Hand-over note after today's visit

The customer builds front-end steering assemblies for a large maker of radio-controlled off-road cars. That maker reopens the price every year, so the price must stand up to yearly cuts. They need a waterproof RC servo motor of standard size, 60,000 a year. It is a mid-priced product: cost matters a lot, but stripped gears and drowned units come back at their expense.

**Work**
- 9 kg cm class: 0.83 N m at stall on 6 V, 0.69 N m on 4.8 V, and 0.28 N m for long periods.
- 200 degrees a second, running free at 6 V.
- 42 N on a 20 mm horn at stall. A spring saver in the linkage takes the crashes.
- 90 degrees of travel for pulses of 1 to 2 ms, and at least 150 degrees for longer and shorter ones.
- Free play at the horn under 1.5 degrees.
- A jammed wheel may hold it stalled for half a minute. It must survive that.

**Fit**
- It drops into a tray opening of 41 x 20.5 mm, which has a relief 9 mm wide and 4 mm deep at one end for the lead.
- Four screws on 48.5 x 10 mm, through 4.5 mm holes.
- Room: 33 mm below the tray's top face and 20 mm above it. Above the tray, 62 mm along and 22 mm across.
- The horn is the usual 25-tooth type, 4 mm deep, held by an M3 x 6 screw.
- 65 g at most with the lead.

**Supply**
- 4.8 to 6 V from the receiver, through the usual three-way plug of 2.54 mm pitch. The receiver sits 200 mm away.
- The receiver gives 1.5 A steadily and 2.5 A for an instant.

**Surroundings**
- Mud, dust and hosing down: IP65.
- Their service bench regreases units, so it must open with a screwdriver and close watertight again.

**Design reasoning**

## What the wheels ask of the shaft

Z runs up from the bottom face along the output shaft, X along the case from its middle, with the lead at -X.

- **Stall:** I size for what the motor can really give, 1.0 N m, with 50 N on the 20 mm horn.
- **Long running:** 0.28 N m, or 14 N on the horn.
- **End of travel:** the motor stalls against a stop. At 6.3 mm radius that is 1.0 / 0.0063 = 159 N.

## How much reduction, in how little width

The opening allows a body 20 mm wide, which takes a 16 mm brushed can motor in a metal wall. It is bought to 5.1 ohm and 11,000 rpm. Lead, bridge and shunt add 0.4 ohm, so it stalls at 6 / 5.5 = 1.09 A and 4.8 mN m.

I estimate 76% gear efficiency.

- Least ratio: 0.83 / (0.0048 x 0.76) = 228.
- Greatest ratio: 10,300 rpm loaded by the gears x 6 / 200 = 309.

| Train | At the limits | Verdict |
|---|---|---|
| Three equal spur stages | 6.1 each; 13:79 at module 0.4 is a 32 mm wheel | wider than 22 mm |
| Three, with only 3.2 in the last | 8.4 in the others; 12:101 at module 0.3 is 30 mm | wider than 22 mm |
| Four spur stages | largest wheel 17.2 mm | chosen |

The stages are 10:54, 12:48, 12:48 and 13:42, in all 279. That gives 0.0048 x 279 x 0.76 = 1.02 N m, about 1.0 after seal drag, and 10,300 x 6 / 279 = 221 degrees a second.

## Folding the train over the motor

The output is at X = -10, a centre pin at X = 1 and an end pin at X = 10. The first and third gears share the centre pin. The first wheel lies lowest and passes under the output wheel.

The motor shaft, at X = 10.6, almost meets the end pin's axis. A tower on the deck therefore covers the motor pinion and carries that pin, and the second wheel is a hat that passes over the tower. The price is a toothed brim hanging below its bearing length.

## Teeth, pins and bearings

Root stress is force / (width in mesh x module x 0.35), with 93% efficiency a mesh.

| Mesh | Force | Width | Stress | Wheel |
|---|---|---|---|---|
| Output | 119 N | 2.95 mm | 290 MPa | hardened stainless |
| Third | 46 N | 1.85 mm | 240 MPa | case-hardened steel |
| Second | 12.4 N | 1.2 mm | 98 MPa | brass |
| First | 2.97 N | 1.0 mm | 28 MPa | brass |

Brass in the third mesh would work too near its yield, so hardening starts there.

The pins are hardened, 2 mm thick and stand still. The output mesh alone bends the centre pin with 127 x 5.05 x 4.15 / 9.2 = 289 N mm, or 370 MPa; the other meshes add a little.

The output runs in two ball bearings 7.8 mm apart. At the rated 0.83 N m and 42 N, the upper carries 78 + 26 = 104 N and the lower 36 + 79 = 115 N. At 1.0 N m these become 125 and 138 N, against static ratings of 218 and 168 N. Each is pressed to a moulding and slips on the gear, so no press force goes through the balls.

## Reading the angle

| Sensor place | Result |
|---|---|
| On the third gear | 180 x 42 / 13 = 582 degrees, beyond a 220-degree track, and it misses the last backlash |
| On the output axis | one track suffices; chosen |

The potentiometer hangs under the deck. Its shaft rises through the hollow boss of the lower bearing into a nylon key that grips it without play. A pin on the output wheel meets two lugs in the cover, so the sensor never acts as the stop.

## Heat out, water out

With seal drag, long running needs 0.30 / (279 x 0.76 x 0.0048) + 0.09 idle = 0.38 A: 0.38² x 5.5 = 0.8 W. A stall makes 6.5 W. Through a 1.2 mm nylon wall round the motor (930 mm²) a steady 6.5 W would drop 6.5 x 0.0012 / (0.3 x 0.00093) = 28 K. An aluminium sleeve with heat paste drops almost nothing, so the middle case is aluminium and the rest of the case is moulded.

If the controller failed to end a stall, those 6.5 W would leave through 0.0064 m² of case at about 10 W/m²K: 6.5 / (0.0064 x 10) = 102 K above the air. Bare metal burns at a short touch from about 65 °C. A bimetal switch glued to the case wall beside the motor therefore cuts one motor wire at 55 °C, give or take 5, whatever the controller does, and closes again when cool. Its contact, 0.05 ohm at most, costs 1% of the stall torque. Long running warms the case by 0.8 / 0.064 = 13 K if the nylon gets as warm as the metal, and the switch then stays closed in air up to 50 - 13 = 37 °C. If only the metal's 0.0025 m² sheds heat, it warms by 0.8 / 0.025 = 32 K, and the limit is 50 - 32 = 18 °C. The truth lies between, and a test must find it.

Glue at the joints would be cheaper, but the bench must open the unit. Three O-rings of 0.6 mm cord lie in 0.47 mm grooves, squeezed 22%. One ring seals the shaft above its bearing, four seal the screw shanks, and a rubber grommet seals the lead.

## What each piece is made of

| Piece | Material | Process, and what it asks |
|---|---|---|
| Gear cover, gear deck, bottom cover | PA6-GF30 | injection moulded; draft, and narrow crush lands at precise seats |
| Middle case | aluminium 6063-T6 | extruded, sawn, faced; one section but for a notch milled for the motor's wires and a lead-in cut for the motor |
| Output gear | stainless 420 | metal injection moulded, hardened, ground at the bearings; saves cutting teeth and spline |
| Third wheel, second and third pinions | 16MnCr5 | turned, hobbed, case-hardened |
| First and second wheels, motor pinion | brass C360 | turned, hobbed |
| First pinion | phosphor bronze | turned, hobbed; runs fastest on a pin |
| Three pin bushes | brass C360 | turned, reamed |
| Drive key | PA6 | injection moulded |
| Grommet | NBR | compression moulded |
| Labels | PET | die-cut |
| Board | FR4 | two layers; the parts on top aren't in the model yet |

Pinions keep their teeth where they enter their wheels, turned down and pressed into toothed sockets. Bought: motor, thermal switch, potentiometer, bearings, pins, rings, screws, and the 250 mm lead with its plug.

## Board and wires

The board is heat-staked into the bottom cover, with a rib clamping the lead against it. Three wires go to the sensor and two to the motor, one of them through the thermal switch, with loops that let the cover lie open beside the case. None crosses a moving joint.

## Building it and opening it again

1. Fit the sensor, first gear, centre pin, lower bearing and motor to the deck.
2. Glue the thermal switch into the case, then lower the deck into it, with paste on the motor.
3. Drop in the second gear, output gear and third gear, and grease them.
4. Close the gear cover. Solder the inner wires and close the bottom.
5. Drive four 33 mm screws from below, 5.1 mm into the gear cover.

Removing those screws opens either end. The round sticker bridges the gear joint and must be replaced.

## Against the brief

| Target | Verdict |
|---|---|
| 0.83 / 0.69 N m | to be tested; 1.0 / 0.78 calculated |
| 200 degrees/s | to be tested; 221 calculated |
| 42 N at 20 mm | to be tested; lower bearing calculated at 115 of 168 N, or 138 N at the motor's full stall |
| 0.28 N m for long | to be tested for temperature; the thermal switch must stay closed |
| Travel | 180 degrees between stops; control to be tested |
| Play under 1.5 degrees | to be tested; 0.9 estimated |
| Half-minute jam | to be tested; the controller is to cut to 0.4 A after 3 s |
| Tray opening | met; 40 x 20.1 mm with the sticker, in 41 x 20.5; grommet 8 mm wide and out 2.9 mm, in 9 x 4 |
| Room | met; 29.5 of 33 mm below, 17.7 of 20 above, 55.6 of 62 along, 20 of 22 across |
| Screws, horn, plug | met; 4.5 mm holes on 48.5 x 10 mm, 25-tooth spline 4.2 mm long with M3 thread 6 mm deep, three-way plug of 2.54 mm pitch |
| 65 g | to be weighed; 59 estimated |
| Receiver current | met; 1.1 of 1.5 A at stall, (6 + 5.2) / 5.5 = 2.0 of 2.5 A on reversal |
| Lead reach | met; 250 mm, about 235 of it outside the case |
| IP65 | to be tested |
| No stripped gears | not shown; the root stresses are those of a single stall, so tooth fatigue must be worked out and a life test run |
| Opens and recloses | opens with a screwdriver; tightness after reclosing to be tested, and threads formed in nylon wear with reuse; if they strip in that test, the gear cover needs metal inserts, and machine screws to suit them |
| Price | not costed; the cost at 60,000 a year, and the room for yearly cuts, must be worked out before release |

Weak spots, all still open:
- There is no fuse, and jam protection rests first on a controller program still to be written. If that fails, only the thermal switch keeps a lasting stall from making the metal case hot enough to burn a hand. Before release a test must show that it opens before the case can burn, with the controller's own limit switched off.
- Long running may open the thermal switch in warm air, from somewhere between 18 and 37 °C, and the car then can't steer until the case has cooled. Before release a test at 0.28 N m must show that it stays closed in the warmest air the cars run in. The buyer has yet to say how warm that is; if it is above the limit, the motor must make less heat at that torque or the case must shed more.
- The rim outside the deck's upper seal groove is only 0.36 mm wide. If trial mouldings don't fill it, groove and cord must be narrower.
- The small steel bores are not ground after hardening, so their distortion must be measured on first samples; bores that bind on the pin need honing.

design.py (build123d, millimetres) builds the pieces and their assembly, and ends with product, the parts list, where each made piece names the folder of its shop programs. Its other words: bodies: what moves as one, the first standing still; joins: how the copies of a body hold; joints: a tree, each at 0 in the pose drawn; stops: copies that meet at the end of a range; couples: gears, screws, belts and cables; cables: drawn only; order: each copy with the way it comes from, and how far; show: about six seconds of the product at work; stands: false if it is held, hung or bolted down; mounted: what a wall, door or bench holds; part_of: the larger machine; yearly: how many are made in a year; spec: the ratings, loads, sizes and flows of such a product; drives: what moves each axis; tools: tool points with their payload. Part 1 of 2:

FILE: design.py
"""Standard-size waterproof steering servo, 9 kg cm class, with four metal spur stages.

Case coordinates: Z along the output shaft from the bottom face, X along the case
(the lead leaves at -X), Y across. Round pieces stand on their own z = 0.
"""

from collections import namedtuple
from math import acos, cos, pi, radians, sin, tan

from build123d import *


# ---- The case stack
LENGTH, WIDTH, CORNER_R = 40, 20, 1
CASE_Z, DECK_Z, COVER_Z = 5, 26, 29.5  # the three joints
DRAFT, CORE_DRAFT = 1, 0.6
INSIDE_R = 0.3
OUTPUT_X = -10

# ---- Gear cover, outside
LEDGE_Z, LEDGE_END_Z, LEDGE_R = 38.5, 37.1, 0.6
PLATEAU_Z, PLATEAU_W, NOSE = 40, 17.2, 2
RAMP_X, RAMP_END_X = 9.4, 11.4
NOTCHES, NOTCH_X, NOTCH_PITCH, NOTCH_W, NOTCH_DEPTH = 5, -13.3, 4, 2.3, 0.7
PAD_Z, PAD_W, PAD_X, PAD_END_X, PAD_FOOT_X = 41, 11.2, -2.2, 15.2, 17.8
RECESS_RIM, RECESS_DEPTH = 0.6, 0.4
BOSS_Z, BOSS_D, BOSS_TOP_D = 43, 13.3, 9.2
EAR_SPAN, EAR_W, EAR_T, EAR_R = 55.6, 18.2, 3.5, 0.7
MOUNT_PITCH, MOUNT_D, MOUNT_SLOT = (48.5, 10), 4.5, 2.3  # standard servo mounting pattern
BEAD_R, BEAD_END_X = 1.1, 24.6
EDGE_R, EAR_ROOT_R = 0.2, 0.4
LABEL_T, STICKER_D, STICKER_T, STICKER_X, STICKER_Z = 0.25, 10.8, 0.1, -1.1, 31.5

# ---- Gear cover, inside
BAY_R, ROOF_Z, SEAT_Z, POCKET_Z = 8.85, 38.4, 38, 39.4
WALL, BUSH_BOSS_D, SHAFT_HOLE_D = 1, 6, 6.3
STOP_R, LUG_T, LUG_ROOT_T, SWING = 6.3, 1.4, 4, 90

# ---- Deck, middle case and bottom cover
TRAY_R, FLOOR_UNDER_Z, FLOOR_Z, PEDESTAL_D, PEDESTAL_H = 8.45, 26.8, 28, 10, 0.3
LIP_T, LIP_H, LIP_PLAY, COVER_PLAY, LEAD_IN = 0.8, 0.9, 0.1, 0.05, 0.3
CRUSH, PIN_CRUSH, CRUSH_ROOM = 0.03, 0.015, 0.04  # moulded seats grip by narrow lands, with room between them, all a side
TOWER_D, TOWER_ROOM_D, TOWER_ROOM_Z, TOWER_Z, PIN_BOSS_D = 7, 4.8, 30.8, 31.8, 4.2
CASE_WALL, CRADLE_PLAY, CHANNEL_D, PORT_R, PORT_GAP = 1.2, 0.2, 2.3, 2.3, 1.4
WIRE_WAY_W, WIRE_WAY_H = 4, 2.2  # through the cradle, for the motor's wires
BOTTOM_T, POST_R = 1.1, 2.7
BOTTOM_R = 0.9

# ---- Seals and screws
SEAL_CORD, SEAL_INSET, GROOVE_W, GROOVE_DEPTH = 0.6, 0.8, 0.75, 0.47  # squeezed 22%; grooves 80% full, 94% with the thickest cord
SHAFT_CORD, GLAND_D, GLAND_H = 1, 7.6, 1.2
SCREW_PITCH, SCREW_D, SCREW_L, HEAD_D, HEAD_H = (34.9, 14.9), 1.7, 33, 3.6, 1.3
SCREW_Z, CLEAR_D, PILOT_D, PILOT_DEPTH = 1.6, 1.9, 1.4, 6
HEAD_CORD, HEAD_GLAND_D, HEAD_GLAND_H = 0.5, 2.5, 0.7  # squeezed 20% on the shank, whatever the screw's tension

# ---- Gear train: 10:54, 12:48, 12:48, 13:42, in all 279 to 1, on moulded centres that hold 0.03
# The shift keeps the small pinions free of undercut. Play thins the teeth, in modules: least at the output, which rocks 0.9 degrees.
Gear = namedtuple("Gear", "module teeth shift play")
PRESSURE_ANGLE, PINION_PLAY = 20, 0.05
MOTOR_PINION, FIRST_WHEEL = Gear(0.3, 10, 0.45, PINION_PLAY), Gear(0.3, 54, -0.45, 0.15)
FIRST_PINION, SECOND_WHEEL = Gear(0.3, 12, 0.4, PINION_PLAY), Gear(0.3, 48, -0.4, 0.15)
SECOND_PINION, THIRD_WHEEL = Gear(0.3, 12, 0.4, PINION_PLAY), Gear(0.3, 48, -0.4, 0.1)
THIRD_PINION, OUTPUT_WHEEL = Gear(0.4, 13, 0.5, PINION_PLAY), Gear(0.4, 42, -0.5, 0.05)


def centres(pinion, wheel):
    return pinion.module * (pinion.teeth + wheel.teeth) / 2


def ratio(pinion, wheel):
    return wheel.teeth / pinion.teeth


def backlash(gear):
    return gear.module * gear.play


def tip_r(gear):
    return gear.module * (gear.teeth / 2 + 1 + gear.shift)


def root_r(gear):
    return tip_r(gear) - 2.25 * gear.module


def stub_r(gear):
    """A pinion's teeth are turned down to this radius where they enter their wheel."""
    return round(root_r(gear) + gear.module, 2)


CENTRE_X = OUTPUT_X + centres(THIRD_PINION, OUTPUT_WHEEL)
END_X = CENTRE_X + centres(FIRST_PINION, SECOND_WHEEL)
MOTOR_X = CENTRE_X + centres(MOTOR_PINION, FIRST_WHEEL)
END_PLAY, PRESS, BREAK, TOOTH_LEAD = 0.1, 0.02, 0.1, 0.15
PIN_D, BORE_D, CENTRE_PIN_L, END_PIN_L, STOP_PIN_L = 2, 2.03, 12.5, 8, 5
BUSH_D, BUSH_L, BUSH_PRESS, BUSH_CHAMFER = 4, 1.8, 0.04, 0.2
# Each pin's gears float 0.2 in all; at the ends of that float, wheels that pass each other stay 0.3 to 0.4 apart.
FIRST_FACE, FIRST_L = 1, 3.4
SECOND_Z, SECOND_FACE, HAT_H, HAT_T, HAT_D, HAT_BORE = 30.3, 1.2, 4.9, 1.2, 9.6, 7.6
THIRD_FACE, GEARS_TOP_Z = 2, 37.7
MOTOR_PINION_Z, MOTOR_PINION_L, MOTOR_PINION_BORE = 28.2, 2, 1.45
DECK_BUSH_Z, COVER_BUSH_Z = FLOOR_UNDER_Z, GEARS_TOP_Z + END_PLAY
FIRST_Z = DECK_BUSH_Z + BUSH_L + END_PLAY / 2
SECOND_PINION_Z = SECOND_Z + HAT_H - HAT_T
SECOND_L = GEARS_TOP_Z - SECOND_PINION_Z
THIRD_Z = FIRST_Z + FIRST_L + END_PLAY / 2
THIRD_L = GEARS_TOP_Z - THIRD_Z
END_PIN_Z = COVER_BUSH_Z + BUSH_L - END_PLAY - END_PIN_L

# ---- Output gear and its bearings (bore, outside, width)
Bearing = namedtuple("Bearing", "bore outside width")
UPPER, LOWER = Bearing(6, 10, 3), Bearing(5, 9, 3)  # MR106ZZ and MR95ZZ
TIP_Z, TIP_CHAMFER, HORN_MOUTH_D = 47.2, 0.25, 3.8
SPLINE_TEETH, SPLINE_D, SPLINE_ROOT_D, SPLINE_LAND = 25, 5.96, 5.3, 0.16  # standard 25T servo horn spline
OUTPUT_Z, HUB_D, HUB_H, OUTPUT_FACE, COLLAR_D = 30.2, 11, 1.6, 3.4, 6.8
RELIEF_D, RELIEF_H, KEY_W, KEY_L, KEY_H = 7.4, 0.3, 3.2, 5.4, 2.2
SLOT_W, SLOT_L, KEY_RIB_R, KEY_RIB_PITCH, KEY_PRESS = 1.6, 3.3, 0.3, 1.8, 0.04
HORN_THREAD, HORN_DEPTH, HORN_DRILL, HORN_DRILL_DEPTH = 3, 6, 2.5, 7.5  # M3 x 6 horn screw
SLIP = 0.01  # both bearings are pressed to the mouldings and slip on the gear, so no press goes through their balls
JOURNAL_D, LOWER_SEAT_D = UPPER.bore - SLIP, LOWER.outside + SLIP
OUTPUT_L, SPLINE_L = TIP_Z - OUTPUT_Z, TIP_Z - BOSS_Z
WHEEL_TOP = HUB_H + OUTPUT_FACE
SHOULDER = SEAT_Z - END_PLAY - OUTPUT_Z  # the gear floats between its bearings
STOP_PIN_SEAT, LOWER_BOSS_Z = 2.7, OUTPUT_Z + LOWER.width - 0.2
KEY_Z = OUTPUT_Z + LOWER.width + RELIEF_H

# ---- Motor, potentiometer, board and lead
MOTOR_D, MOTOR_L, MOTOR_BOSS_D, MOTOR_BOSS_H, MOTOR_SHAFT_D = 16, 18.5, 6, 1, 1.5
MOTOR_OHMS, ARMATURE_D, ARMATURE_GAP, TAB_PITCH, TAB_L = 5.1, 10, 3, 11.6, 1.6
MOTOR_SCREW_D, MOTOR_SCREW_L, MOTOR_SCREW_PITCH, MOTOR_TAP_L = 1.6, 4, 11, 2.7
POT_D, POT_H, POT_LUG_T, POT_SCREW_PITCH, POT_SHAFT_D, BLADE_T = 9.6, 5.5, 0.8, 13.4, 3, 1.5
POT_PILOT_D, POT_PILOT_H = 4, 0.7
POT_SCREW_D, POT_SCREW_L, POT_TAG_X, POT_TAG_PITCH, POT_TAG_L = 1.7, 5, -3, 2, 2
POT_Z = FLOOR_UNDER_Z - POT_H
SWITCH_L, SWITCH_W, SWITCH_T, SWITCH_LEAD_PITCH = 15, 6, 3, 2.4  # thermal switch, upright on the case wall beside the motor
SWITCH_X, SWITCH_Y, SWITCH_Z = 0, WIDTH / 2 - CASE_WALL, 9.5
BOARD_L, BOARD_W, BOARD_T, BOARD_R, BOARD_Z, PAD_HOLE = 28.6, 15.4, 1, 1, 3.2, 0.8
LEAD_PADS = [(-9.4, y) for y in (-2, 0, 2)]  # signal, plus, ground
PAD_ROW_Y = -6.2  # the five inner wires end along one edge, about which the bottom cover swings open
POT_PADS = [(x, PAD_ROW_Y) for x in (-6, -7.8, -9.6)]  # 3.3 V, wiper, ground
MOTOR_PADS = [(x, PAD_ROW_Y) for x in (-3.2, -1.2)]
STUD_PITCH, STUD_D, STUD_HOLE_D, STUD_POST_D, STUD_HEAD_D, STUD_HEAD_H = (24.8, 11.2), 1.4, 1.6, 2.6, 2.4, 0.5
CLAMP_T, CLAMP_GAP = 0.8, 1.1  # the lead is squeezed 15% between a rib and the board
WIRE_D, POT_WIRE_D, MOTOR_WIRE_D, LEAD_Z = 1.3, 0.7, 0.8, 2.55
FLANGE_W, FLANGE_H, FLANGE_T = 8, 3.9, 1.2
SLEEVE_W, SLEEVE_H, SLEEVE_L = 5.7, 2.9, 1.7
LEAD_NOTCH_W, NECK_PLAY, NECK_BEAD_W, NECK_SQUEEZE = 5.4, 0.05, 0.5, 0.2
WIRE_HOLE_D, WEB_T = 1.1, 0.4  # the grommet's holes are squeezed 15%
PLUG_L, PLUG_W, PLUG_T, PLUG_PITCH = 14, 7.9, 2.6, 2.54  # three-way JR servo plug

ON_FLOOR = (Align.CENTER, Align.CENTER, Align.MIN)
HANGING = (Align.CENTER, Align.CENTER, Align.MAX)


# ---- Sketches that several pieces share
def level(z):
    return Plane.XY.offset(z)


def polar(r, angle):
    return (r * cos(angle), r * sin(angle))


def section(points, plane=Plane.XZ):
    """A closed outline, by default of (x or radius, z) points."""
    with BuildSketch(plane) as outline:
        with BuildLine():
            Polyline(*points, close=True)
        make_face()
    return outline.sketch


def edges_at(builder, z):
    return builder.edges().filter_by(Plane.XY).filter_by_position(Axis.Z, z - 0.01, z + 0.01)


def case_outline(z):
    """The outside of the mouldings, which lean in from the middle case."""
    lean = max(z - DECK_Z, CASE_Z - z, 0) * tan(radians(DRAFT))
    with BuildSketch(level(z)) as outline:
        RectangleRounded(LENGTH - 2 * lean, WIDTH - 2 * lean, CORNER_R - lean)
    return outline.sketch


def bay_outline(z, radius):
    """The room round the output wheel and the second gear."""
    with BuildSketch(level(z)) as outline:
        SlotCenterToCenter(END_X - OUTPUT_X, 2 * radius)
    return outline.sketch


def seal_line(grow=0.0):
    """Length, width and corner radius of the case seals, which pass outside the screws."""
    width = WIDTH - 2 * SEAL_INSET + 2 * grow
    return LENGTH - WIDTH + width, width, (width - SCREW_PITCH[1]) / 2


def seal_groove(z):
    with BuildSketch(level(z)) as groove:
        RectangleRounded(*seal_line(GROOVE_W / 2))
        RectangleRounded(*seal_line(-GROOVE_W / 2), mode=Mode.SUBTRACT)
    return groove.sketch


def case_lips(z):
    """Four lips that locate a moulding inside the middle case."""
    inset = CASE_WALL + LIP_PLAY + LIP_T / 2
    start = -SCREW_PITCH[0] / 2 + PORT_R + 2 * LIP_PLAY
    with BuildSketch(level(z)) as lips:
        with Locations(((start + CENTRE_X) / 2, 0)), GridLocations(0, WIDTH - 2 * inset, 1, 2):
            RectangleRounded(CENTRE_X - start, LIP_T, 0.35)
        with Locations((LENGTH / 2 - inset, 0)), GridLocations(0, 10, 1, 2):
            RectangleRounded(LIP_T, 1.8, 0.35)
    return lips.sketch


def crush_seat(x, z, d, lands, crush=CRUSH):
    """A moulded seat whose flat lands crush on a part of diameter d: it grips across the mould's scatter without cracking."""
    with BuildSketch(level(z)) as seat:
        with Locations((x, 0)):
            Circle(d / 2 + CRUSH_ROOM)
            RegularPolygon(d / 2 - crush, lands, major_radius=False, mode=Mode.INTERSECT)
    return seat.sketch


def half_tooth(gear, r):
    """Half the angle that an involute tooth fills at radius r."""
    alpha = radians(PRESSURE_ANGLE)
    roll = acos(min(1, gear.module * gear.teeth / 2 * cos(alpha) / r))
    thickness = pi / 2 + 2 * gear.shift * tan(alpha) - backlash(gear) / gear.module
    return thickness / gear.teeth + tan(alpha) - alpha - tan(roll) + roll


def teeth(gear, z=0.0):
    """Involute teeth, the first on +X. They run just past the tips, which the turned blank sets."""
    root, tip = root_r(gear), tip_r(gear) + 0.02
    start = max(root, gear.module * gear.teeth / 2 * cos(radians(PRESSURE_ANGLE)))
    with BuildSketch() as tooth:
        with BuildLine():
            flanks = [[polar(r, side * half_tooth(gear, r)) for r in (start, (start + tip) / 2, tip)] for side in (-1, 1)]
            for flank in flanks:
                ThreePointArc(*flank)
            Line(flanks[0][-1], flanks[1][-1])
            Polyline(flanks[0][0], *[polar(root - 0.1, side * half_tooth(gear, start)) for side in (-1, 1)], flanks[1][0])
        make_face()
    with BuildSketch(level(z)) as outline:
        Circle(root)
        with PolarLocations(0, gear.teeth):
            add(tooth.sketch)
    return outline.sketch


def socket_bore(pinion):
    """The drilled hole from which a wheel's toothed socket is broached."""
    return round(2 * root_r(pinion) + 0.2, 1)


def socket_points(pinion):
    """The toothed hole in a wheel: a press fit on the turned-down teeth of its pinion."""
    inner, outer = socket_bore(pinion) / 2 + PRESS, stub_r(pinion) - PRESS / 2
    flank = [(r, half_tooth(pinion, r) - PRESS / 4 / r) for r in (inner, (inner + outer) / 2, outer)]
    tooth = [(r, -a) for r, a in flank] + [(outer, 0)] + flank[::-1]
    return [polar(r, 2 * pi * k / pinion.teeth + a) for k in range(pinion.teeth) for r, a in tooth]


# ---- Case
def make_gear_cover():
    mouth_x = LENGTH / 2 - (COVER_Z - DECK_Z) * tan(radians(DRAFT))
    ear_top, pad_mid = COVER_Z + EAR_T, (PAD_X + PAD_END_X) / 2
    with BuildPart() as cover:
        # Shell, with a ledge that falls toward the far end
        extrude(case_outline(COVER_Z), LEDGE_Z - COVER_Z, taper=DRAFT)
        extrude(section([(RAMP_END_X, LEDGE_Z), (LENGTH / 2, LEDGE_END_Z), (LENGTH / 2, LEDGE_Z)]), WIDTH, both=True, mode=Mode.SUBTRACT)
        fillet([e for e in cover.edges() if e.bounding_box().min.Z > LEDGE_END_Z - 0.1 and abs(e.center().X - RAMP_END_X) > 0.1], LEDGE_R)
        # Plateau with its nose and ramp, notched into short ribs along both edges
        nose_x, foot_z = -mouth_x + (LEDGE_Z - COVER_Z) * tan(radians(DRAFT)), LEDGE_Z - LEDGE_R
        with BuildPart() as plateau:
            extrude(section([(nose_x, foot_z), (nose_x, LEDGE_Z - 0.2), (-LENGTH / 2 + NOSE, PLATEAU_Z), (RAMP_X, PLATEAU_Z), (RAMP_END_X, LEDGE_Z), (RAMP_END_X, foot_z)]), PLATEAU_W / 2, both=True)
            fillet([e for e in plateau.edges() if e.bounding_box().max.Z > PLATEAU_Z - 0.1], EDGE_R)
        with Locations((NOTCH_X + (NOTCHES - 1) * NOTCH_PITCH / 2, 0, PLATEAU_Z)), GridLocations(NOTCH_PITCH, (PAD_W + WIDTH) / 2, NOTCHES, 2):
            Box(NOTCH_W, (WIDTH - PAD_W) / 2, NOTCH_DEPTH, align=HANGING, mode=Mode.SUBTRACT)
        # Label pad and its recess
        with BuildSketch(level(LEDGE_END_Z)), Locations(((PAD_X + PAD_FOOT_X) / 2 - 0.1, 0)):
            RectangleRounded(PAD_FOOT_X - PAD_X + 0.2, PAD_W + 0.3, 0.3)
        with BuildSketch(level(PAD_Z)), Locations((pad_mid, 0)):
            RectangleRounded(PAD_END_X - PAD_X, PAD_W, 0.3)
        loft(ruled=True)
        with BuildSketch(level(PAD_Z)), Locations((pad_mid, 0)):
            RectangleRounded(PAD_END_X - PAD_X - 2 * RECESS_RIM, PAD_W - 2 * RECESS_RIM, 0.4)
        extrude(amount=-RECESS_DEPTH, taper=5, mode=Mode.SUBTRACT)
        # Conical output boss
        output = Plane.XZ.shift_origin((OUTPUT_X, 0, 0))
        axis = Axis((OUTPUT_X, 0, 0), (0, 0, 1))
        revolve(section([(0, LEDGE_Z), (BOSS_D / 2, LEDGE_Z), (BOSS_D / 2, PLATEAU_Z + 0.15), (BOSS_TOP_D / 2, BOSS_Z), (0, BOSS_Z)], output), axis)
        fillet(edges_at(cover, BOSS_Z), 2 * EDGE_R)
        # Ears with slotted holes, rounded rims, a blend at each root and a bead
        with BuildPart() as ears:
            with BuildSketch(level(COVER_Z)):
                RectangleRounded(EAR_SPAN, EAR_W, EAR_R)
            extrude(amount=EAR_T, taper=CORE_DRAFT)
            fillet(edges_at(ears, ear_top), EDGE_R)
            with BuildSketch(level(COVER_Z)):
                with GridLocations(*MOUNT_PITCH, 2, 2):
                    Circle(MOUNT_D / 2)
                with GridLocations(EAR_SPAN, MOUNT_PITCH[1], 2, 2):
                    Rectangle(EAR_SPAN - MOUNT_PITCH[0], MOUNT_SLOT)
            extrude(amount=EAR_T, taper=-CORE_DRAFT, mode=Mode.SUBTRACT)
        root_x = mouth_x - EAR_T * tan(radians(DRAFT))
        with BuildSketch(Plane.XZ):
            with Locations((0, ear_top)):
                Rectangle(2 * (root_x + EAR_ROOT_R), 2 * EAR_ROOT_R)
            with Locations((0, ear_top + EAR_ROOT_R)), GridLocations(2 * (root_x + EAR_ROOT_R - 0.02), 0, 2, 1):
                Circle(EAR_ROOT_R + 0.01, mode=Mode.SUBTRACT)
        extrude(amount=EAR_W / 2 - 2 * EDGE_R, both=True)
        with BuildSketch(level(ear_top - 0.15)):
            SlotOverall(2 * BEAD_END_X, 2 * BEAD_R)
            split(bisect_by=Plane.XZ)
        revolve(axis=Axis((0, 0, ear_top - 0.15), (1, 0, 0)))
        # Gear bay, and the pocket under the pad
        add(gear_bay(), mode=Mode.SUBTRACT)
        with BuildSketch(level(LEDGE_END_Z - 2 * WALL)), Locations(((CENTRE_X + PAD_END_X - WALL) / 2, 0)):
            RectangleRounded(PAD_END_X - WALL - CENTRE_X, PAD_W - 2 * WALL, 1)
        extrude(amount=POCKET_Z - LEDGE_END_Z + 2 * WALL, taper=DRAFT, mode=Mode.SUBTRACT)
        fillet([e for e in edges_at(cover, POCKET_Z) if abs(e.center().Y) < PAD_W / 2], INSIDE_R)
        # Seats for the upper bearing, the shaft ring and two pin bushes
        with Locations((OUTPUT_X, 0, SEAT_Z)):
            Cylinder(UPPER.outside / 2 + WALL, WALL, align=ON_FLOOR)
        with Locations((CENTRE_X, 0, SEAT_Z), (END_X, 0, SEAT_Z)):
            Cylinder(BUSH_BOSS_D / 2, POCKET_Z - SEAT_Z + 0.2, align=ON_FLOOR)
        seat_r, gland_z = UPPER.outside / 2, SEAT_Z + UPPER.width
        extrude(crush_seat(OUTPUT_X, SEAT_Z, UPPER.outside, 12), UPPER.width, mode=Mode.SUBTRACT)
        revolve(section([(0, SEAT_Z), (seat_r + LEAD_IN, SEAT_Z), (seat_r - LEAD_IN, SEAT_Z + 2 * LEAD_IN), (GLAND_D / 2, gland_z), (GLAND_D / 2, gland_z + GLAND_H),
                         (SHAFT_HOLE_D / 2, gland_z + GLAND_H), (SHAFT_HOLE_D / 2, BOSS_Z), (0, BOSS_Z)], output), axis, mode=Mode.SUBTRACT)
        with Locations((CENTRE_X, 0, SEAT_Z), (END_X, 0, SEAT_Z)):
            Cylinder((BUSH_D - BUSH_PRESS) / 2, COVER_BUSH_Z + BUSH_L - SEAT_Z, align=ON_FLOOR, mode=Mode.SUBTRACT)
            Cone(BUSH_D / 2 + 0.2, BUSH_D / 2 - 0.1, LEAD_IN, align=ON_FLOOR, mode=Mode.SUBTRACT)
        # Two buttressed lugs that end the stop pin's swing; the motor stalls on them with 160 N
        face, lug_z, lug_top = OUTPUT_X + PIN_D / 2, OUTPUT_Z + WHEEL_TOP + 0.3, LEDGE_Z - 0.05
        lug = [(face, lug_z), (face + LUG_T, lug_z), (face + LUG_ROOT_T, SEAT_Z), (face + LUG_ROOT_T, lug_top), (face, lug_top)]
        for side in (-1, 1):
            extrude(section(lug, Plane.XZ.offset(-side * (seat_r + LEAD_IN))), BAY_R + 0.2 - seat_r - LEAD_IN, dir=(0, side, 0))
        # Pilot holes for the case screws
        with BuildSketch(level(COVER_Z)), GridLocations(*SCREW_PITCH, 2, 2):
            Circle(PILOT_D / 2)
        extrude(amount=PILOT_DEPTH, taper=CORE_DRAFT, mode=Mode.SUBTRACT)
        with Locations((0, 0, COVER_Z)), GridLocations(*SCREW_PITCH, 2, 2):
            Cone(CLEAR_D / 2, PILOT_D / 2 - 0.05, 2 * LEAD_IN, align=ON_FLOOR, mode=Mode.SUBTRACT)
    return cover.part


def gear_bay():
    """The room in the gear cover; its roof follows the nose, the ledges and the ramp."""
    eave_z, end = LEDGE_Z - 2 * WALL, LENGTH / 2 - WALL
    with BuildPart() as bay:
        extrude(bay_outline(COVER_Z, BAY_R), ROOF_Z - COVER_Z, taper=CORE_DRAFT)
        extrude(section([(-end, COVER_Z), (-end, ROOF_Z - 1.2), (-end + 1.2, ROOF_Z), (RAMP_X, ROOF_Z), (RAMP_END_X, LEDGE_Z - WALL), (end, LEDGE_END_Z - WALL), (end, COVER_Z)]),
                WIDTH, both=True, mode=Mode.INTERSECT)
        half = [(BAY_R + 0.1, COVER_Z), (BAY_R + 0.1, eave_z), (BAY_R - 1.4, ROOF_Z)]
        extrude(section(half + [(-y, z) for y, z in half[::-1]], Plane.YZ), LENGTH, both=True, mode=Mode.INTERSECT)
    return bay.part


def make_gear_deck():
    pot_boss_z = POT_Z + POT_LUG_T
    with BuildPart() as deck:
        # A tray on each side of the floor, with a seal groove in each rim
        extrude(case_outline(DECK_Z), COVER_Z - DECK_Z, taper=DRAFT)
        extrude(bay_outline(COVER_Z, TRAY_R), FLOOR_Z - COVER_Z, taper=DRAFT, mode=Mode.SUBTRACT)
        extrude(bay_outline(DECK_Z, TRAY_R), FLOOR_UNDER_Z - DECK_Z, taper=DRAFT, mode=Mode.SUBTRACT)
        fillet(edges_at(deck, FLOOR_Z) + edges_at(deck, FLOOR_UNDER_Z), INSIDE_R)
        extrude(seal_groove(COVER_Z), -GROOVE_DEPTH, mode=Mode.SUBTRACT)
        extrude(seal_groove(DECK_Z), GROOVE_DEPTH, mode=Mode.SUBTRACT)
        # Lips that locate it in the case, and four curved ones that locate the cover
        extrude(case_lips(DECK_Z - LIP_H), FLOOR_UNDER_Z - DECK_Z + LIP_H)
        chamfer(deck.edges().group_by(Axis.Z)[0], 0.25)
        with BuildSketch(level(FLOOR_Z)):
            for x, angles in ((OUTPUT_X, (123, 213)), (END_X, (33, -57))):
                for angle in angles:
                    with BuildLine(mode=Mode.PRIVATE) as arc:
                        CenterArc((x, 0), BAY_R - COVER_PLAY - LIP_T / 2, angle, 24)
                    SlotArc(arc.edge(), LIP_T)
        extrude(amount=COVER_Z + LIP_H - FLOOR_Z)
        chamfer(deck.edges().group_by(Axis.Z)[-1], 0.25)
        # Boss with eight crush lands for the lower bearing, on a pedestal; its shoulder is cut back beside the first wheel
        with Locations((OUTPUT_X, 0, FLOOR_Z)):
            Cone(PEDESTAL_D / 2 + PEDESTAL_H, PEDESTAL_D / 2, PEDESTAL_H, align=ON_FLOOR)
        with BuildSketch(level(FLOOR_Z)), Locations((OUTPUT_X, 0)):
            Circle(LOWER.bore / 2 + 0.45)
            with Locations((LOWER.bore, 0)):
                Rectangle(LOWER.bore, WIDTH, mode=Mode.SUBTRACT)
        extrude(amount=OUTPUT_Z - FLOOR_Z)
        with BuildPart() as boss:
            with Locations((OUTPUT_X, 0, OUTPUT_Z)):
                Cylinder(LOWER.bore / 2 + CRUSH, LOWER_BOSS_Z - OUTPUT_Z, align=ON_FLOOR)
            chamfer(boss.edges().group_by(Axis.Z)[-1], LEAD_IN)
            with BuildSketch(level(OUTPUT_Z)), Locations((OUTPUT_X, 0)):
                RegularPolygon(LOWER.bore / 2 - CRUSH_ROOM, 8, major_radius=False, rotation=180 / 8)
            extrude(amount=LOWER.width, mode=Mode.INTERSECT)
        with BuildSketch(level(FLOOR_UNDER_Z)), Locations((OUTPUT_X, 0)):
            Circle(POT_SHAFT_D / 2 + 0.18)
        extrude(amount=OUTPUT_Z + LOWER.width - FLOOR_UNDER_Z, taper=CORE_DRAFT, mode=Mode.SUBTRACT)
        # Seat that centres the potentiometer, and its screw bosses
        extrude(crush_seat(OUTPUT_X, FLOOR_UNDER_Z, POT_PILOT_D, 6), POT_PILOT_H + END_PLAY, mode=Mode.SUBTRACT)
        with Locations((OUTPUT_X, 0, FLOOR_UNDER_Z)):
            Cone(POT_PILOT_D / 2 + 0.2, POT_PILOT_D / 2 - 0.1, LEAD_IN, align=ON_FLOOR, mode=Mode.SUBTRACT)
        with BuildSketch(level(FLOOR_UNDER_Z)), Locations((OUTPUT_X, 0)), GridLocations(0, POT_SCREW_PITCH, 1, 2):
            Circle(POT_SCREW_D + 0.1)
        extrude(amount=pot_boss_z - FLOOR_UNDER_Z, taper=DRAFT)
        with BuildSketch(level(pot_boss_z)), Locations((OUTPUT_X, 0)), GridLocations(0, POT_SCREW_PITCH, 1, 2):
            Circle(0.4 * POT_SCREW_D)
        extrude(amount=POT_SCREW_L, taper=CORE_DRAFT, mode=Mode.SUBTRACT)
        # Seat for the centre bush
        bush_top = DECK_BUSH_Z + BUSH_L - 0.2
        with Locations((CENTRE_X, 0, DECK_Z)):
            Cylinder(BUSH_BOSS_D / 2, bush_top - DECK_Z, align=ON_FLOOR)
        with Locations((CENTRE_X, 0, bush_top)):
            Cylinder((BUSH_D - BUSH_PRESS) / 2, bush_top - DECK_BUSH_Z, align=HANGING, mode=Mode.SUBTRACT)
            Cone(BUSH_D / 2 - 0.1, BUSH_D / 2 + 0.2, LEAD_IN, align=HANGING, mode=Mode.SUBTRACT)
        # Tower over the motor pinion, open toward the first wheel; it carries the end pin
        with BuildSketch(level(FLOOR_Z)):
            with Locations((END_X, 0)):
                Circle(TOWER_D / 2)
            with Locations((CENTRE_X + tip_r(FIRST_WHEEL) + 0.3 - TOWER_D / 2, 0)):
                Rectangle(TOWER_D, WIDTH, mode=Mode.SUBTRACT)
        extrude(amount=TOWER_Z - FLOOR_Z, taper=DRAFT)
        with BuildSketch(level(TOWER_ROOM_Z)), Locations((END_X, 0)):
            Circle(PIN_BOSS_D / 2)
        extrude(amount=SECOND_PINION_Z - END_PLAY - TOWER_ROOM_Z, taper=DRAFT)
        extrude(crush_seat(END_X, END_PIN_Z, PIN_D, 6, PIN_CRUSH), END_PIN_L, mode=Mode.SUBTRACT)
        with Locations((END_X, 0, SECOND_PINION_Z - END_PLAY)):
            Cone(PIN_D / 2 - 0.1, PIN_D / 2 + 0.2, LEAD_IN, align=HANGING, mode=Mode.SUBTRACT)
        add(pinion_room(), mode=Mode.SUBTRACT)
        # Seat that centres the motor, with a pad under each of its screws
        with BuildSketch(level(DECK_Z)), Locations((MOTOR_X, 0)):
            Circle(MOTOR_BOSS_D / 2 + 1.2)
            SlotCenterToCenter(MOTOR_SCREW_PITCH, 2 * MOTOR_SCREW_D + 0.4, rotation=90)
        extrude(amount=FLOOR_UNDER_Z - DECK_Z)
        with Locations((MOTOR_X, 0, DECK_Z)):
            Cylinder(MOTOR_BOSS_D / 2 + 0.02, MOTOR_BOSS_H + END_PLAY, align=ON_FLOOR, mode=Mode.SUBTRACT)
            Cone(MOTOR_BOSS_D / 2 + LEAD_IN, MOTOR_BOSS_D / 2, LEAD_IN, align=ON_FLOOR, mode=Mode.SUBTRACT)
            with GridLocations(0, MOTOR_SCREW_PITCH, 1, 2):
                Cylinder(MOTOR_SCREW_D / 2 + 0.1, FLOOR_Z - DECK_Z, align=ON_FLOOR, mode=Mode.SUBTRACT)
        # Holes for the case screws
        with BuildSketch(level(DECK_Z)), GridLocations(*SCREW_PITCH, 2, 2):
            Circle(CLEAR_D / 2)
        extrude(amount=COVER_Z - DECK_Z, taper=CORE_DRAFT, mode=Mode.SUBTRACT)
    return deck.part


def pinion_room():
    """The room for the motor pinion, which reaches under the whole boss of the end pin."""
    with BuildPart() as room:
        with BuildSketch(level(DECK_Z)), Locations(((END_X + MOTOR_X) / 2, 0)):
            Circle(TOWER_ROOM_D / 2 + 0.1)
        extrude(amount=TOWER_ROOM_Z - DECK_Z, taper=DRAFT)
    return room.part


def case_section(cradle_d):
    """The extruded profile: a sleeve with the motor cradle and four screw channels."""
    inner_x, inner_y = LENGTH / 2 - CASE_WALL, WIDTH / 2 - CASE_WALL
    screw_x, screw_y = SCREW_PITCH[0] / 2, SCREW_PITCH[1] / 2
    with BuildSketch() as bay:
        with Locations(((MOTOR_X - inner_x) / 2, 0)):
            Rectangle(MOTOR_X + inner_x, 2 * inner_y)
        with Locations((MOTOR_X, 0)):
            Circle((MOTOR_D + CRADLE_PLAY) / 2 + CASE_WALL, mode=Mode.SUBTRACT)
        with Locations((-screw_x - PORT_R, 0)), GridLocations(0, 2 * (screw_y + PORT_R), 1, 2):
            RectangleRounded(4 * PORT_R, 4 * PORT_R, PORT_R, mode=Mode.SUBTRACT)
        fillet(bay.vertices().group_by(Axis.X)[-1], 0.8)
        for side in (-1, 1):
            with Locations(Location((-screw_x, side * screw_y), -side * 45)):
                Circle(CHANNEL_D / 2)
                Rectangle(2 * PORT_R, PORT_GAP, align=(Align.MIN, Align.CENTER))
    with BuildSketch() as cradle:
        with Locations((MOTOR_X, 0)):
            Circle(cradle_d / 2)
        with Locations((inner_x, 0)):
            Rectangle(CHANNEL_D, 2 * screw_y, align=(Align.MAX, Align.CENTER))
        with Locations((inner_x - CHANNEL_D / 2 - 0.05, 0)), GridLocations(0, 2 * screw_y, 1, 2):
            Circle(CHANNEL_D / 2 + 0.05)
    with BuildSketch() as profile:
        RectangleRounded(LENGTH, WIDTH, CORNER_R)
        add([bay.sketch, cradle.sketch], mode=Mode.SUBTRACT)
    return profile.sketch


def make_middle_case():
    cradle_r = (MOTOR_D + CRADLE_PLAY) / 2
    with BuildPart() as case:
        extrude(case_section(2 * cradle_r), DECK_Z - CASE_Z)
        with Locations((MOTOR_X, 0, DECK_Z - CASE_Z)):  # lead-in for the motor, which comes with the deck
            Cone(cradle_r - 0.05, cradle_r + 0.25, LEAD_IN, align=HANGING, mode=Mode.SUBTRACT)
        with Locations((MOTOR_X - cradle_r, 0, 0)):  # way for the motor's wires
            Box(4 * CASE_WALL, WIRE_WAY_W, WIRE_WAY_H, align=ON_FLOOR, mode=Mode.SUBTRACT)
    return case.part


def bottom_cover_blank(stud_tip=STUD_HEAD_H * (STUD_HEAD_D / STUD_D) ** 2):
    """As moulded: the studs stand stud_tip above the board, which gives the plastic for their heads."""
    with BuildPart() as cover:
        extrude(case_outline(CASE_Z), -CASE_Z, taper=DRAFT)
        fillet(cover.edges().group_by(Axis.Z)[0], BOTTOM_R)
        # Tray between four screw posts
        with BuildSketch(level(CASE_Z)):
            Rectangle(LENGTH - WIDTH + 2 * TRAY_R, 2 * TRAY_R)
            with GridLocations(SCREW_PITCH[0] + 2 * POST_R, SCREW_PITCH[1] + 2 * POST_R, 2, 2):
                RectangleRounded(4 * POST_R, 4 * POST_R, POST_R, mode=Mode.SUBTRACT)
        extrude(amount=BOTTOM_T - CASE_Z, taper=DRAFT, mode=Mode.SUBTRACT)
        fillet(edges_at(cover, BOTTOM_T), INSIDE_R)
        extrude(seal_groove(CASE_Z), -GROOVE_DEPTH, mode=Mode.SUBTRACT)
        # Lips that locate it in the case, on ribs from the floor
        extrude(case_lips(CASE_Z - GROOVE_DEPTH), GROOVE_DEPTH + LIP_H)
        chamfer(cover.edges().group_by(Axis.Z)[-1], 0.25)
        extrude(case_lips(CASE_Z - GROOVE_DEPTH), BOTTOM_T - CASE_Z + GROOVE_DEPTH, taper=-DRAFT)
        # Four posts with studs for the board, and between the first two a rib that clamps the lead against it
        with BuildSketch(level(BOARD_Z)), GridLocations(*STUD_PITCH, 2, 2):
            Circle(STUD_POST_D / 2)
        extrude(amount=BOTTOM_T - BOARD_Z, taper=-DRAFT)
        with Locations((0, 0, BOARD_Z)), GridLocations(*STUD_PITCH, 2, 2):
            Cylinder(STUD_D / 2, BOARD_T + stud_tip, align=ON_FLOOR)
        if stud_tip:
            chamfer(edges_at(cover, BOARD_Z + BOARD_T + stud_tip), LEAD_IN)
        with Locations((-STUD_PITCH[0] / 2, 0, BOTTOM_T)):
            Box(CLAMP_T, STUD_PITCH[1], BOARD_Z - CLAMP_GAP - BOTTOM_T, align=ON_FLOOR)
        fillet(edges_at(cover, BOARD_Z - CLAMP_GAP).filter_by(Axis.Y), EDGE_R)
        # Notch for the grommet
        with BuildSketch(level(BOTTOM_T)), Locations((-LENGTH / 2, 0)):
            Rectangle(5, LEAD_NOTCH_W)
        extrude(amount=CASE_Z, taper=-DRAFT, mode=Mode.SUBTRACT)
        # Recessed screw holes, each with a gland for its ring; a head bears on 5.3 mm2
        with GridLocations(*SCREW_PITCH, 2, 2):
            Cylinder(HEAD_D / 2 + 0.1, SCREW_Z, align=ON_FLOOR, mode=Mode.SUBTRACT)
            Cylinder(HEAD_GLAND_D / 2, SCREW_Z + HEAD_GLAND_H, align=ON_FLOOR, mode=Mode.SUBTRACT)
            Cylinder(CLEAR_D / 2, CASE_Z, align=ON_FLOOR, mode=Mode.SUBTRACT)
    return cover.part


def make_bottom_cover():
    """With its studs heat-staked over the board."""
    with BuildPart() as cover:
        add(bottom_cover_blank(0))
        with Locations((0, 0, BOARD_Z + BOARD_T)), GridLocations(*STUD_PITCH, 2, 2):
            Cylinder(STUD_HEAD_D / 2, STUD_HEAD_H, align=ON_FLOOR)
        fillet(edges_at(cover, BOARD_Z + BOARD_T + STUD_HEAD_H), EDGE_R)
    return cover.part


def notch_section(x, grow):
    """The bottom cover's notch, grown at its floor and sides."""
    half, lean = LEAD_NOTCH_W / 2 + grow, (CASE_Z - BOTTOM_T) * tan(radians(DRAFT))
    return section([(-half, BOTTOM_T - grow), (half, BOTTOM_T - grow), (half + lean, CASE_Z), (-half - lean, CASE_Z)], Plane.YZ.offset(x))


def lead_channel():
    """Three holes and the webs between them, all smaller than the flat lead, which they seal and grip."""
    with BuildSketch(Plane.YZ.offset(-LENGTH / 2)) as holes:
        with Locations((0, LEAD_Z)), GridLocations(WIRE_D, 0, 3, 1):
            Circle(WIRE_HOLE_D / 2)
        with Locations((0, LEAD_Z)):
            Rectangle(2 * WIRE_D, WEB_T)
    return holes.sketch


def make_grommet():
    outside, inside = -LENGTH / 2, -LENGTH / 2 + WIDTH / 2 - TRAY_R + 0.1
    with BuildPart() as grommet:
        # Stepped sleeve outside
        with BuildSketch(Plane.YZ.offset(outside)), Locations((0, LEAD_Z)):
            RectangleRounded(FLANGE_W, FLANGE_H, 0.4)
        extrude(amount=-FLANGE_T)
        with BuildSketch(Plane.YZ.offset(outside - FLANGE_T)), Locations((0, LEAD_Z)):
            RectangleRounded(SLEEVE_W, SLEEVE_H, 0.4)
        extrude(amount=-SLEEVE_L)
        fillet(grommet.edges().group_by(Axis.X)[0], 0.2)
        # Flange behind the wall, and the neck: flush with the rim, with a sealing bead that runs up to the case seal
        with Locations((inside, 0, BOTTOM_T)):
            Box(WALL, FLANGE_W, CASE_Z - BOTTOM_T, align=(Align.MIN, Align.CENTER, Align.MIN))
        fillet(edges_at(grommet, BOTTOM_T).filter_by(Axis.Y).filter_by_position(Axis.X, inside - 0.01, inside + 0.01), INSIDE_R)
        extrude(notch_section(outside, -NECK_PLAY), inside - outside, dir=(1, 0, 0))
        extrude(notch_section(outside + SEAL_INSET, NECK_SQUEEZE), NECK_BEAD_W / 2, both=True)
        extrude(seal_groove(CASE_Z), GROOVE_DEPTH, both=True, mode=Mode.SUBTRACT)
        extrude(lead_channel(), 5, both=True, mode=Mode.SUBTRACT)
    return grommet.part


LABEL_SIZE = (PAD_END_X - PAD_X - 2 * RECESS_RIM - 0.5, PAD_W - 2 * RECESS_RIM - 0.5, 0.5)


def make_top_label():
    with BuildPart() as label:
        with BuildSketch():
            RectangleRounded(*LABEL_SIZE)
        extrude(amount=LABEL_T)
    return label.part


def make_round_sticker():
    with BuildPart() as sticker:
        Cylinder(STICKER_D / 2, STICKER_T, align=ON_FLOOR)
    return sticker.part


# ---- Gears
def pinion_blank(gear, length, stub, stub_on_top):
    """Turned outline of a pinion: full teeth with a lead-in, and a stub of that length for the wheel."""
    bore, tip, neck = BORE_D / 2, tip_r(gear), stub_r(gear)
    points = [(bore, BREAK), (bore + BREAK, 0), (neck - 0.2, 0), (neck, 0.2), (neck, stub), (tip, stub),
              (tip, length - TOOTH_LEAD), (tip - TOOTH_LEAD, length), (bore + BREAK, length), (bore, length - BREAK)]
    return [(r, length - z) for r, z in points] if stub_on_top else points


def pinion(gear, length, stub, stub_on_top=False):
    with BuildPart() as part:
        revolve(section(pinion_blank(gear, length, stub, stub_on_top)), Axis.Z)
        extrude(teeth(gear), length, mode=Mode.INTERSECT)
    return part.part


def flat_wheel(gear, face, on):
    with BuildPart() as wheel:
        Cylinder(tip_r(gear), face, align=ON_FLOOR)
        extrude(teeth(gear), face, mode=Mode.INTERSECT)
        extrude(section(socket_points(on), Plane.XY), face, both=True, mode=Mode.SUBTRACT)
    return wheel.part


def make_first_pinion():
    return pinion(FIRST_PINION, FIRST_L, FIRST_FACE)


def make_second_pinion():
    return pinion(SECOND_PINION, SECOND_L, HAT_T)


def make_third_pinion():
    return pinion(THIRD_PINION, THIRD_L, THIRD_FACE, stub_on_top=True)


def make_first_wheel():
    return flat_wheel(FIRST_WHEEL, FIRST_FACE, FIRST_PINION)


def make_third_wheel():
    return flat_wheel(THIRD_WHEEL, THIRD_FACE, THIRD_PINION)


def make_second_wheel():
    """A hat: the toothed brim lies low, and the crown passes over the deck's tower."""
    tip, crown, bore = tip_r(SECOND_WHEEL), HAT_D / 2, HAT_BORE / 2
    with BuildPart() as wheel:
        revolve(section([(bore, 0), (tip, 0), (tip, SECOND_FACE), (crown, SECOND_FACE), (crown, HAT_H - LEAD_IN), (crown - LEAD_IN, HAT_H),
                         (0, HAT_H), (0, HAT_H - HAT_T), (bore, HAT_H - HAT_T)]), Axis.Z)
        extrude(teeth(SECOND_WHEEL), HAT_H, mode=Mode.INTERSECT)
        extrude(section(socket_points(SECOND_PINION), Plane.XY), HAT_H, both=True, mode=Mode.SUBTRACT)
    return wheel.part


def make_motor_pinion():
    tip, bore = tip_r(MOTOR_PINION), MOTOR_PINION_BORE / 2
    with BuildPart() as part:
        revolve(section([(bore, 0), (tip, 0), (tip, MOTOR_PINION_L - 0.2), (tip - 0.2, MOTOR_PINION_L), (bore, MOTOR_PINION_L)]), Axis.Z)
        extrude(teeth(MOTOR_PINION), MOTOR_PINION_L, mode=Mode.INTERSECT)
    return part.part


def output_blank(stock=0.0):
    """The output gear without its holes; stock stands on the journal and the bearing seat."""
    tip, hub, collar, journal, seat = tip_r(OUTPUT_WHEEL), HUB_D / 2, COLLAR_D / 2, JOURNAL_D / 2, LOWER_SEAT_D / 2 - stock
    spline_z, floor = OUTPUT_L - SPLINE_L, LOWER.width + RELIEF_H
    with BuildPart() as gear:
        # Hub with the lower bearing's seat, wheel, collar and journal
        revolve(section([(0, floor), (RELIEF_D / 2, floor), (RELIEF_D / 2, LOWER.width), (seat, LOWER.width), (seat, 0.2 + stock), (seat + stock + 0.2, 0), (hub, 0), (hub, HUB_H),
                         (tip, HUB_H), (tip, WHEEL_TOP - 0.2), (tip - 0.2, WHEEL_TOP), (collar, WHEEL_TOP), (collar - 0.03, SHOULDER), (journal + stock, SHOULDER),
                         (journal + stock / 2, spline_z - LEAD_IN), (journal - 0.01, spline_z), (0, spline_z)]), Axis.Z)
        extrude(teeth(OUTPUT_WHEEL), spline_z, mode=Mode.INTERSECT)
        # Horn spline, with a lead-in at its tip
        pitch, land, top = 2 * pi / SPLINE_TEETH, SPLINE_LAND / SPLINE_D, SPLINE_D / 2 - TIP_CHAMFER
        tooth = [(SPLINE_ROOT_D, land - pitch / 2), (SPLINE_D, -land), (SPLINE_D, land), (SPLINE_ROOT_D, pitch / 2 - land)]
        extrude(section([polar(across / 2, k * pitch + a) for k in range(SPLINE_TEETH) for across, a in tooth], level(spline_z)), SPLINE_L, taper=CORE_DRAFT)
        revolve(section([(top, OUTPUT_L), (top + 1, OUTPUT_L - 1), (top + 1, OUTPUT_L)]), Axis.Z, mode=Mode.SUBTRACT)
        # Pocket for the drive key
        with BuildSketch(level(floor)):
            SlotOverall(KEY_L, KEY_W)
        extrude(amount=KEY_H, mode=Mode.SUBTRACT)
    return gear.part


def make_output_gear():
    with BuildPart() as gear:
        add(output_blank())
        with Locations((0, 0, OUTPUT_L)):  # for the horn screw
            CounterSinkHole(HORN_THREAD / 2, HORN_MOUTH_D / 2, HORN_DEPTH, 90)
            Hole(HORN_DRILL / 2, HORN_DRILL_DEPTH)
        with Locations((-STOP_R, 0, WHEEL_TOP)):  # for the stop pin, in line with the drive key
            CounterSinkHole(PIN_D / 2, PIN_D / 2 + BREAK, WHEEL_TOP, 90)
    return gear.part


def make_drive_key():
    """Pressed into the output gear; four ribs in its slot grip the potentiometer's blade without play."""
    with BuildPart() as key:
        with BuildSketch():
            SlotOverall(KEY_L + KEY_PRESS, KEY_W + KEY_PRESS)
        extrude(amount=KEY_H)
        chamfer(key.edges().group_by(Axis.Z)[-1], LEAD_IN)
        with BuildSketch():
            RectangleRounded(SLOT_L, SLOT_W, INSIDE_R)
            with GridLocations(KEY_RIB_PITCH, BLADE_T + 2 * (KEY_RIB_R - CRUSH), 2, 2):
                Circle(KEY_RIB_R, mode=Mode.SUBTRACT)
        extrude(amount=KEY_H, mode=Mode.SUBTRACT)
        # Funnel that turns the blade into line
        with BuildSketch():
            RectangleRounded(SLOT_L + 2 * LEAD_IN, SLOT_W + 2 * LEAD_IN, 2 * LEAD_IN)
        extrude(amount=1.5 * LEAD_IN, taper=45, mode=Mode.SUBTRACT)
    return key.part


def make_pin_bush():
    """A push fit, H7 on h6, for a pin that stands still."""
    with BuildPart() as bush:
        Cylinder(BUSH_D / 2, BUSH_L, align=ON_FLOOR)
        chamfer(bush.edges().filter_by(GeomType.CIRCLE), BUSH_CHAMFER)
        Cylinder(PIN_D / 2, BUSH_L, align=ON_FLOOR, mode=Mode.SUBTRACT)
        chamfer(bush.edges().filter_by(GeomType.CIRCLE).group_by(SortBy.RADIUS)[0], BREAK)
    return bush.part


def make_control_board():
    with BuildPart() as board:
        with BuildSketch():
            RectangleRounded(BOARD_L, BOARD_W, BOARD_R)
            with GridLocations(*STUD_PITCH, 2, 2):
                Circle(STUD_HOLE_D / 2, mode=Mode.SUBTRACT)
            with Locations(*LEAD_PADS, *POT_PADS, *MOTOR_PADS):
                Circle(PAD_HOLE / 2, mode=Mode.SUBTRACT)
        extrude(amount=BOARD_T)
    return board.part


# ---- Bought parts
def make_motor_can():
    """Front face at z = 0, with two tapped holes, a bearing boss at each end and two solder tabs behind."""
    with BuildPart() as can:
        Cylinder(MOTOR_D / 2, MOTOR_L, align=HANGING)
        fillet(can.edges().filter_by(GeomType.CIRCLE), 0.6)
        with Locations((0, 0, -MOTOR_L - 0.6)):
            Cylinder(MOTOR_BOSS_D / 2, MOTOR_L + 0.6 + MOTOR_BOSS_H, align=ON_FLOOR)
        with Locations((0, 0, -MOTOR_L)), GridLocations(0, TAB_PITCH, 1, 2):
            Box(1.1, 0.3, TAB_L, align=HANGING)
        with GridLocations(0, MOTOR_SCREW_PITCH, 1, 2):
            Cylinder(MOTOR_SCREW_D / 2, MOTOR_TAP_L, align=HANGING, mode=Mode.SUBTRACT)
        with Locations((0, 0, -ARMATURE_GAP)):  # the room inside the magnets
            Cylinder(ARMATURE_D / 2 + 0.3, MOTOR_L - ARMATURE_GAP - 2, align=HANGING, mode=Mode.SUBTRACT)
        with Locations((0, 0, -MOTOR_L)):
            Cylinder(MOTOR_SHAFT_D / 2 + 0.02, MOTOR_L + MOTOR_BOSS_H, align=ON_FLOOR, mode=Mode.SUBTRACT)
    return can.part


def make_motor_rotor():
    with BuildPart() as shaft:
        with Locations((0, 0, -MOTOR_L + END_PLAY)):
            Cylinder(MOTOR_SHAFT_D / 2, MOTOR_L - END_PLAY + MOTOR_PINION_Z + MOTOR_PINION_L - DECK_Z, align=ON_FLOOR)
        chamfer(shaft.edges().group_by(Axis.Z)[-1], 0.2)
        with BuildSketch(level(-ARMATURE_GAP - END_PLAY)):  # three wound poles
            Circle(ARMATURE_D / 2)
            with PolarLocations(ARMATURE_D / 2, 3):
                SlotOverall(ARMATURE_D / 2, 1.2, mode=Mode.SUBTRACT)
        extrude(amount=-10)
        with Locations((0, 0, -ARMATURE_GAP - 10 - END_PLAY)):  # commutator
            Cylinder(1.6, MOTOR_L - ARMATURE_GAP - 12 - 2 * END_PLAY, align=HANGING)
    return shaft.part


def make_thermal_switch():
    """Stands on the end where its two leads come out; its back, at y = 0, lies on the case wall."""
    with BuildPart() as switch:
        Box(SWITCH_W, SWITCH_T, SWITCH_L, align=(Align.CENTER, Align.MAX, Align.MIN))
        fillet(switch.edges().filter_by(Axis.Z), 0.5)
    return switch.part


def make_potentiometer():
    """Rear face at z = 0, with two screw lugs and three solder tags."""
    with BuildPart() as pot:
        Cylinder(POT_D / 2, POT_H, align=ON_FLOOR)
        Cylinder(POT_PILOT_D / 2, POT_H + POT_PILOT_H, align=ON_FLOOR)
        with BuildSketch():
            SlotCenterToCenter(POT_SCREW_PITCH, 2 * POT_SCREW_D, rotation=90)
            with GridLocations(0, POT_SCREW_PITCH, 1, 2):
                Circle(POT_SCREW_D / 2 + 0.1, mode=Mode.SUBTRACT)
        extrude(amount=POT_LUG_T)
        with Locations((POT_TAG_X, 0, 0)), GridLocations(0, POT_TAG_PITCH, 1, 3):
            Box(0.3, 1, POT_TAG_L, align=HANGING)
        with Locations((0, 0, 1)):
            Cylinder(POT_SHAFT_D / 2 + 0.02, POT_H, align=ON_FLOOR, mode=Mode.SUBTRACT)
    return pot.part


def make_potentiometer_shaft():
    """It ends in a blade that is chamfered all round."""
    blade_z = KEY_Z - RELIEF_H - POT_Z
    with BuildPart() as shaft:
        with Locations((0, 0, blade_z)):
            Cylinder(POT_SHAFT_D / 2, blade_z - 1 - END_PLAY, align=HANGING)
        with BuildSketch(level(blade_z)):
            Circle(POT_SHAFT_D / 2)
            Rectangle(2 * POT_SHAFT_D, BLADE_T, mode=Mode.INTERSECT)
        extrude(amount=KEY_H)
        chamfer(shaft.edges().group_by(Axis.Z)[-1], LEAD_IN)
    return shaft.part

def inner_ring(bearing):
    with BuildPart() as ring:
        Cylinder(bearing.bore / 2 + 0.5, bearing.width, align=ON_FLOOR)
        Cylinder(bearing.bore / 2, bearing.width, align=ON_FLOOR, mode=Mode.SUBTRACT)
        chamfer(ring.edges().filter_by(GeomType.CIRCLE).group_by(SortBy.RADIUS)[0], BREAK)
    return ring.part


def outer_ring(bearing):
    """The outer ring, with the shields that close it over the balls."""
    with BuildPart() as ring:
        Cylinder(bearing.outside / 2, bearing.width, align=ON_FLOOR)
        chamfer(ring.edges().filter_by(GeomType.CIRCLE), 0.15)
        with Locations((0, 0, 0), (0, 0, bearing.width)):
            Cylinder(bearing.outside / 2 - 0.5, 0.3, mode=Mode.SUBTRACT)
        Cylinder(bearing.bore / 2 + 0.53, bearing.width, align=ON_FLOOR, mode=Mode.SUBTRACT)
    return ring.part


def make_upper_inner_ring():
    return inner_ring(UPPER)


def make_upper_outer_ring():
    return outer_ring(UPPER)


def make_lower_inner_ring():
    return inner_ring(LOWER)


def make_lower_outer_ring():
    return outer_ring(LOWER)


def dowel(length):
    with BuildPart() as pin:
        Cylinder(PIN_D / 2, length, align=ON_FLOOR)
        chamfer(pin.edges().filter_by(GeomType.CIRCLE), 0.2)
    return pin.part


def make_centre_pin():
    return dowel(CENTRE_PIN_L)


def make_end_pin():
    return dowel(END_PIN_L)


def make_stop_pin():
    """A slotted spring pin, drawn as it sits in its hole."""
    with BuildPart() as pin:
        add(dowel(STOP_PIN_L))
        Cylinder(PIN_D / 2 - 0.4, STOP_PIN_L, align=ON_FLOOR, mode=Mode.SUBTRACT)
        Box(PIN_D, 0.2, STOP_PIN_L, align=(Align.MIN, Align.CENTER, Align.MIN), mode=Mode.SUBTRACT)
    return pin.part


def pan_screw(d, length, head_d, head_h, point):
    with BuildPart() as screw:
        Cylinder(head_d / 2, head_h, align=ON_FLOOR)
        fillet(screw.edges().group_by(Axis.Z)[-1], head_h / 2)
        revolve(section([(0, 0), (d / 2, 0), (d / 2, point - length), (d / 2 - point / 2, -length), (0, -length)]), Axis.Z)
        with BuildSketch(level(head_h)):  # cross recess
            Rectangle(d, d / 4)
            Rectangle(d / 4, d)
        extrude(amount=-0.6 * head_h, mode=Mode.SUBTRACT)
    return screw.part


def make_case_screw():
    return pan_screw(SCREW_D, SCREW_L, HEAD_D, HEAD_H, 0.6)


def make_potentiometer_screw():
    return pan_screw(POT_SCREW_D, POT_SCREW_L, 3.2, 1.4, 1.36)


def make_motor_screw():
    return pan_screw(MOTOR_SCREW_D, MOTOR_SCREW_L, 3.2, 1.3, 0.3)


def make_case_seal():
    """An O-ring as it lies in its groove."""
    with BuildPart() as seal:
        with BuildSketch(mode=Mode.PRIVATE) as line:
            RectangleRounded(*seal_line())
        with BuildSketch(Plane.YZ), Locations((seal_line()[1] / 2, 0)):
            Circle(SEAL_CORD / 2)
        sweep(path=line.wire())
    return seal.part


def o_ring(bore, cord):
    with BuildPart() as ring:
        Torus((bore + cord) / 2, cord / 2)
    return ring.part


def make_shaft_ring():
    return o_ring(UPPER.bore, SHAFT_CORD)


def make_screw_ring():
    return o_ring(SCREW_D, HEAD_CORD)


def make_plug():
    """Lies along x, with the wires entering at x = 0; two chamfered edges key it."""
    with BuildPart() as plug:
        Box(PLUG_L, PLUG_W, PLUG_T, align=(Align.MIN, Align.CENTER, Align.MIN))
        chamfer(plug.edges().filter_by(Axis.X).group_by(Axis.Z)[-1], 0.7)
        with GridLocations(0, PLUG_PITCH, 1, 3):
            with Locations((PLUG_L, 0, PLUG_T / 2)):
                Box(12, 0.9, 0.9, mode=Mode.SUBTRACT)
            with Locations((0, 0, PLUG_T / 2)):
                Box(2, 1.5, 1.5, mode=Mode.SUBTRACT)
            with Locations((PLUG_L - 5, 0, 0)):
                Box(3, 1.4, 0.8, mode=Mode.SUBTRACT)
    return plug.part


STANDING = Plane((0, 0, EAR_SPAN / 2), x_dir=(0, 0, -1), z_dir=(0, -1, 0)).location
OUT, IN = [0, -1, 0], [0, 1, 0]  # toward the spline, and toward the bottom cover
PLUG_X, PLUG_Y = -17, 6
LEAD_ARCH = [((0, -2.8, 60), (0, 0, 1)), ((0, -2.4, 69), (0, 0.1, 1)), ((-4.2, 6, 78), (-0.5, 1, 0)), ((-8.4, 14, 68), (0, 0, -1)), ((-8.4, 14, 16), (0, 0, -1))]  # beyond its first 15 mm
LEAD_LOOP = [(-14, 27, 116), (-29, 58, 116), (-44, 62, 206), (-50, 47, 296), (-35, 15, 296), (-24, PLUG_Y, 360)]  # x, y and heading on the floor
WIRE_PITCH = 1
SENSOR_LOOP = [((-11, 5.5, 15), (1, 0.8, 0)), ((-5, 6, 15), (1, -0.5, 0)), ((-1.2, 0.5, 15), (0, -1, 0)), ((-4.5, -5.8, 13.5), (-1, -0.3, -0.5))]
MOTOR_LOOP = [((2, 0, 0.2), (-1, -0.2, 0)), ((-6.5, -1.2, 0.3), (-1, 0, 0)), ((-9.8, -1.6, 3.2), (0, -0.2, 1)), ((-6.3, -3.2, 5.6), (1, -0.5, -0.1))]  # x, y and rise above the tabs


def at(x, y, z, turn=0.0, flip=False):
    return STANDING * Location((x, y, z)) * Rot(0, 0, turn) * Rot(180 * flip, 0, 0)


def point(x, y, z):
    return [round(v, 3) for v in at(x, y, z).position]


def way(x, y, z):
    return [y, -z, -x]


# Each pinion shows a gap to the tooth of the wheel that it drives.
SECOND_TURN = 180 / SECOND_PINION.teeth
FIRST_TURN = 180 / FIRST_PINION.teeth
MOTOR_TURN = 180 / MOTOR_PINION.teeth - FIRST_TURN * ratio(MOTOR_PINION, FIRST_WHEEL)
SCREWS = [(sx * SCREW_PITCH[0] / 2, sy * SCREW_PITCH[1] / 2) for sx in (-1, 1) for sy in (-1, 1)]
SEAL_SINK = GROOVE_DEPTH - SEAL_CORD / 2
STICKER_Y = WIDTH / 2 - (STICKER_Z - DECK_Z) * tan(radians(DRAFT))

if __name__ == "__main__":
    bush, seal, screw, screw_ring = make_pin_bush(), make_case_seal(), make_case_screw(), make_screw_ring()
    pot_screw, motor_screw = make_potentiometer_screw(), make_motor_screw()
    assembly = Compound(children=[
        at(0, 0, CASE_Z) * make_middle_case(),  # Middle case-1
        at(0, 0, 0) * make_gear_cover(),  # Gear cover-1
        at(0, 0, 0) * make_gear_deck(),  # Gear deck-1
        at(0, 0, 0) * make_bottom_cover(),  # Bottom cover-1
        at(0, 0, 0) * make_grommet(),  # Grommet-1
        at((PAD_X + PAD_END_X) / 2, 0, PAD_Z - RECESS_DEPTH) * make_top_label(),  # Top label-1
        at(STICKER_X, STICKER_Y, STICKER_Z) * Rot(DRAFT - 90, 0, 0) * make_round_sticker(),  # Round sticker-1
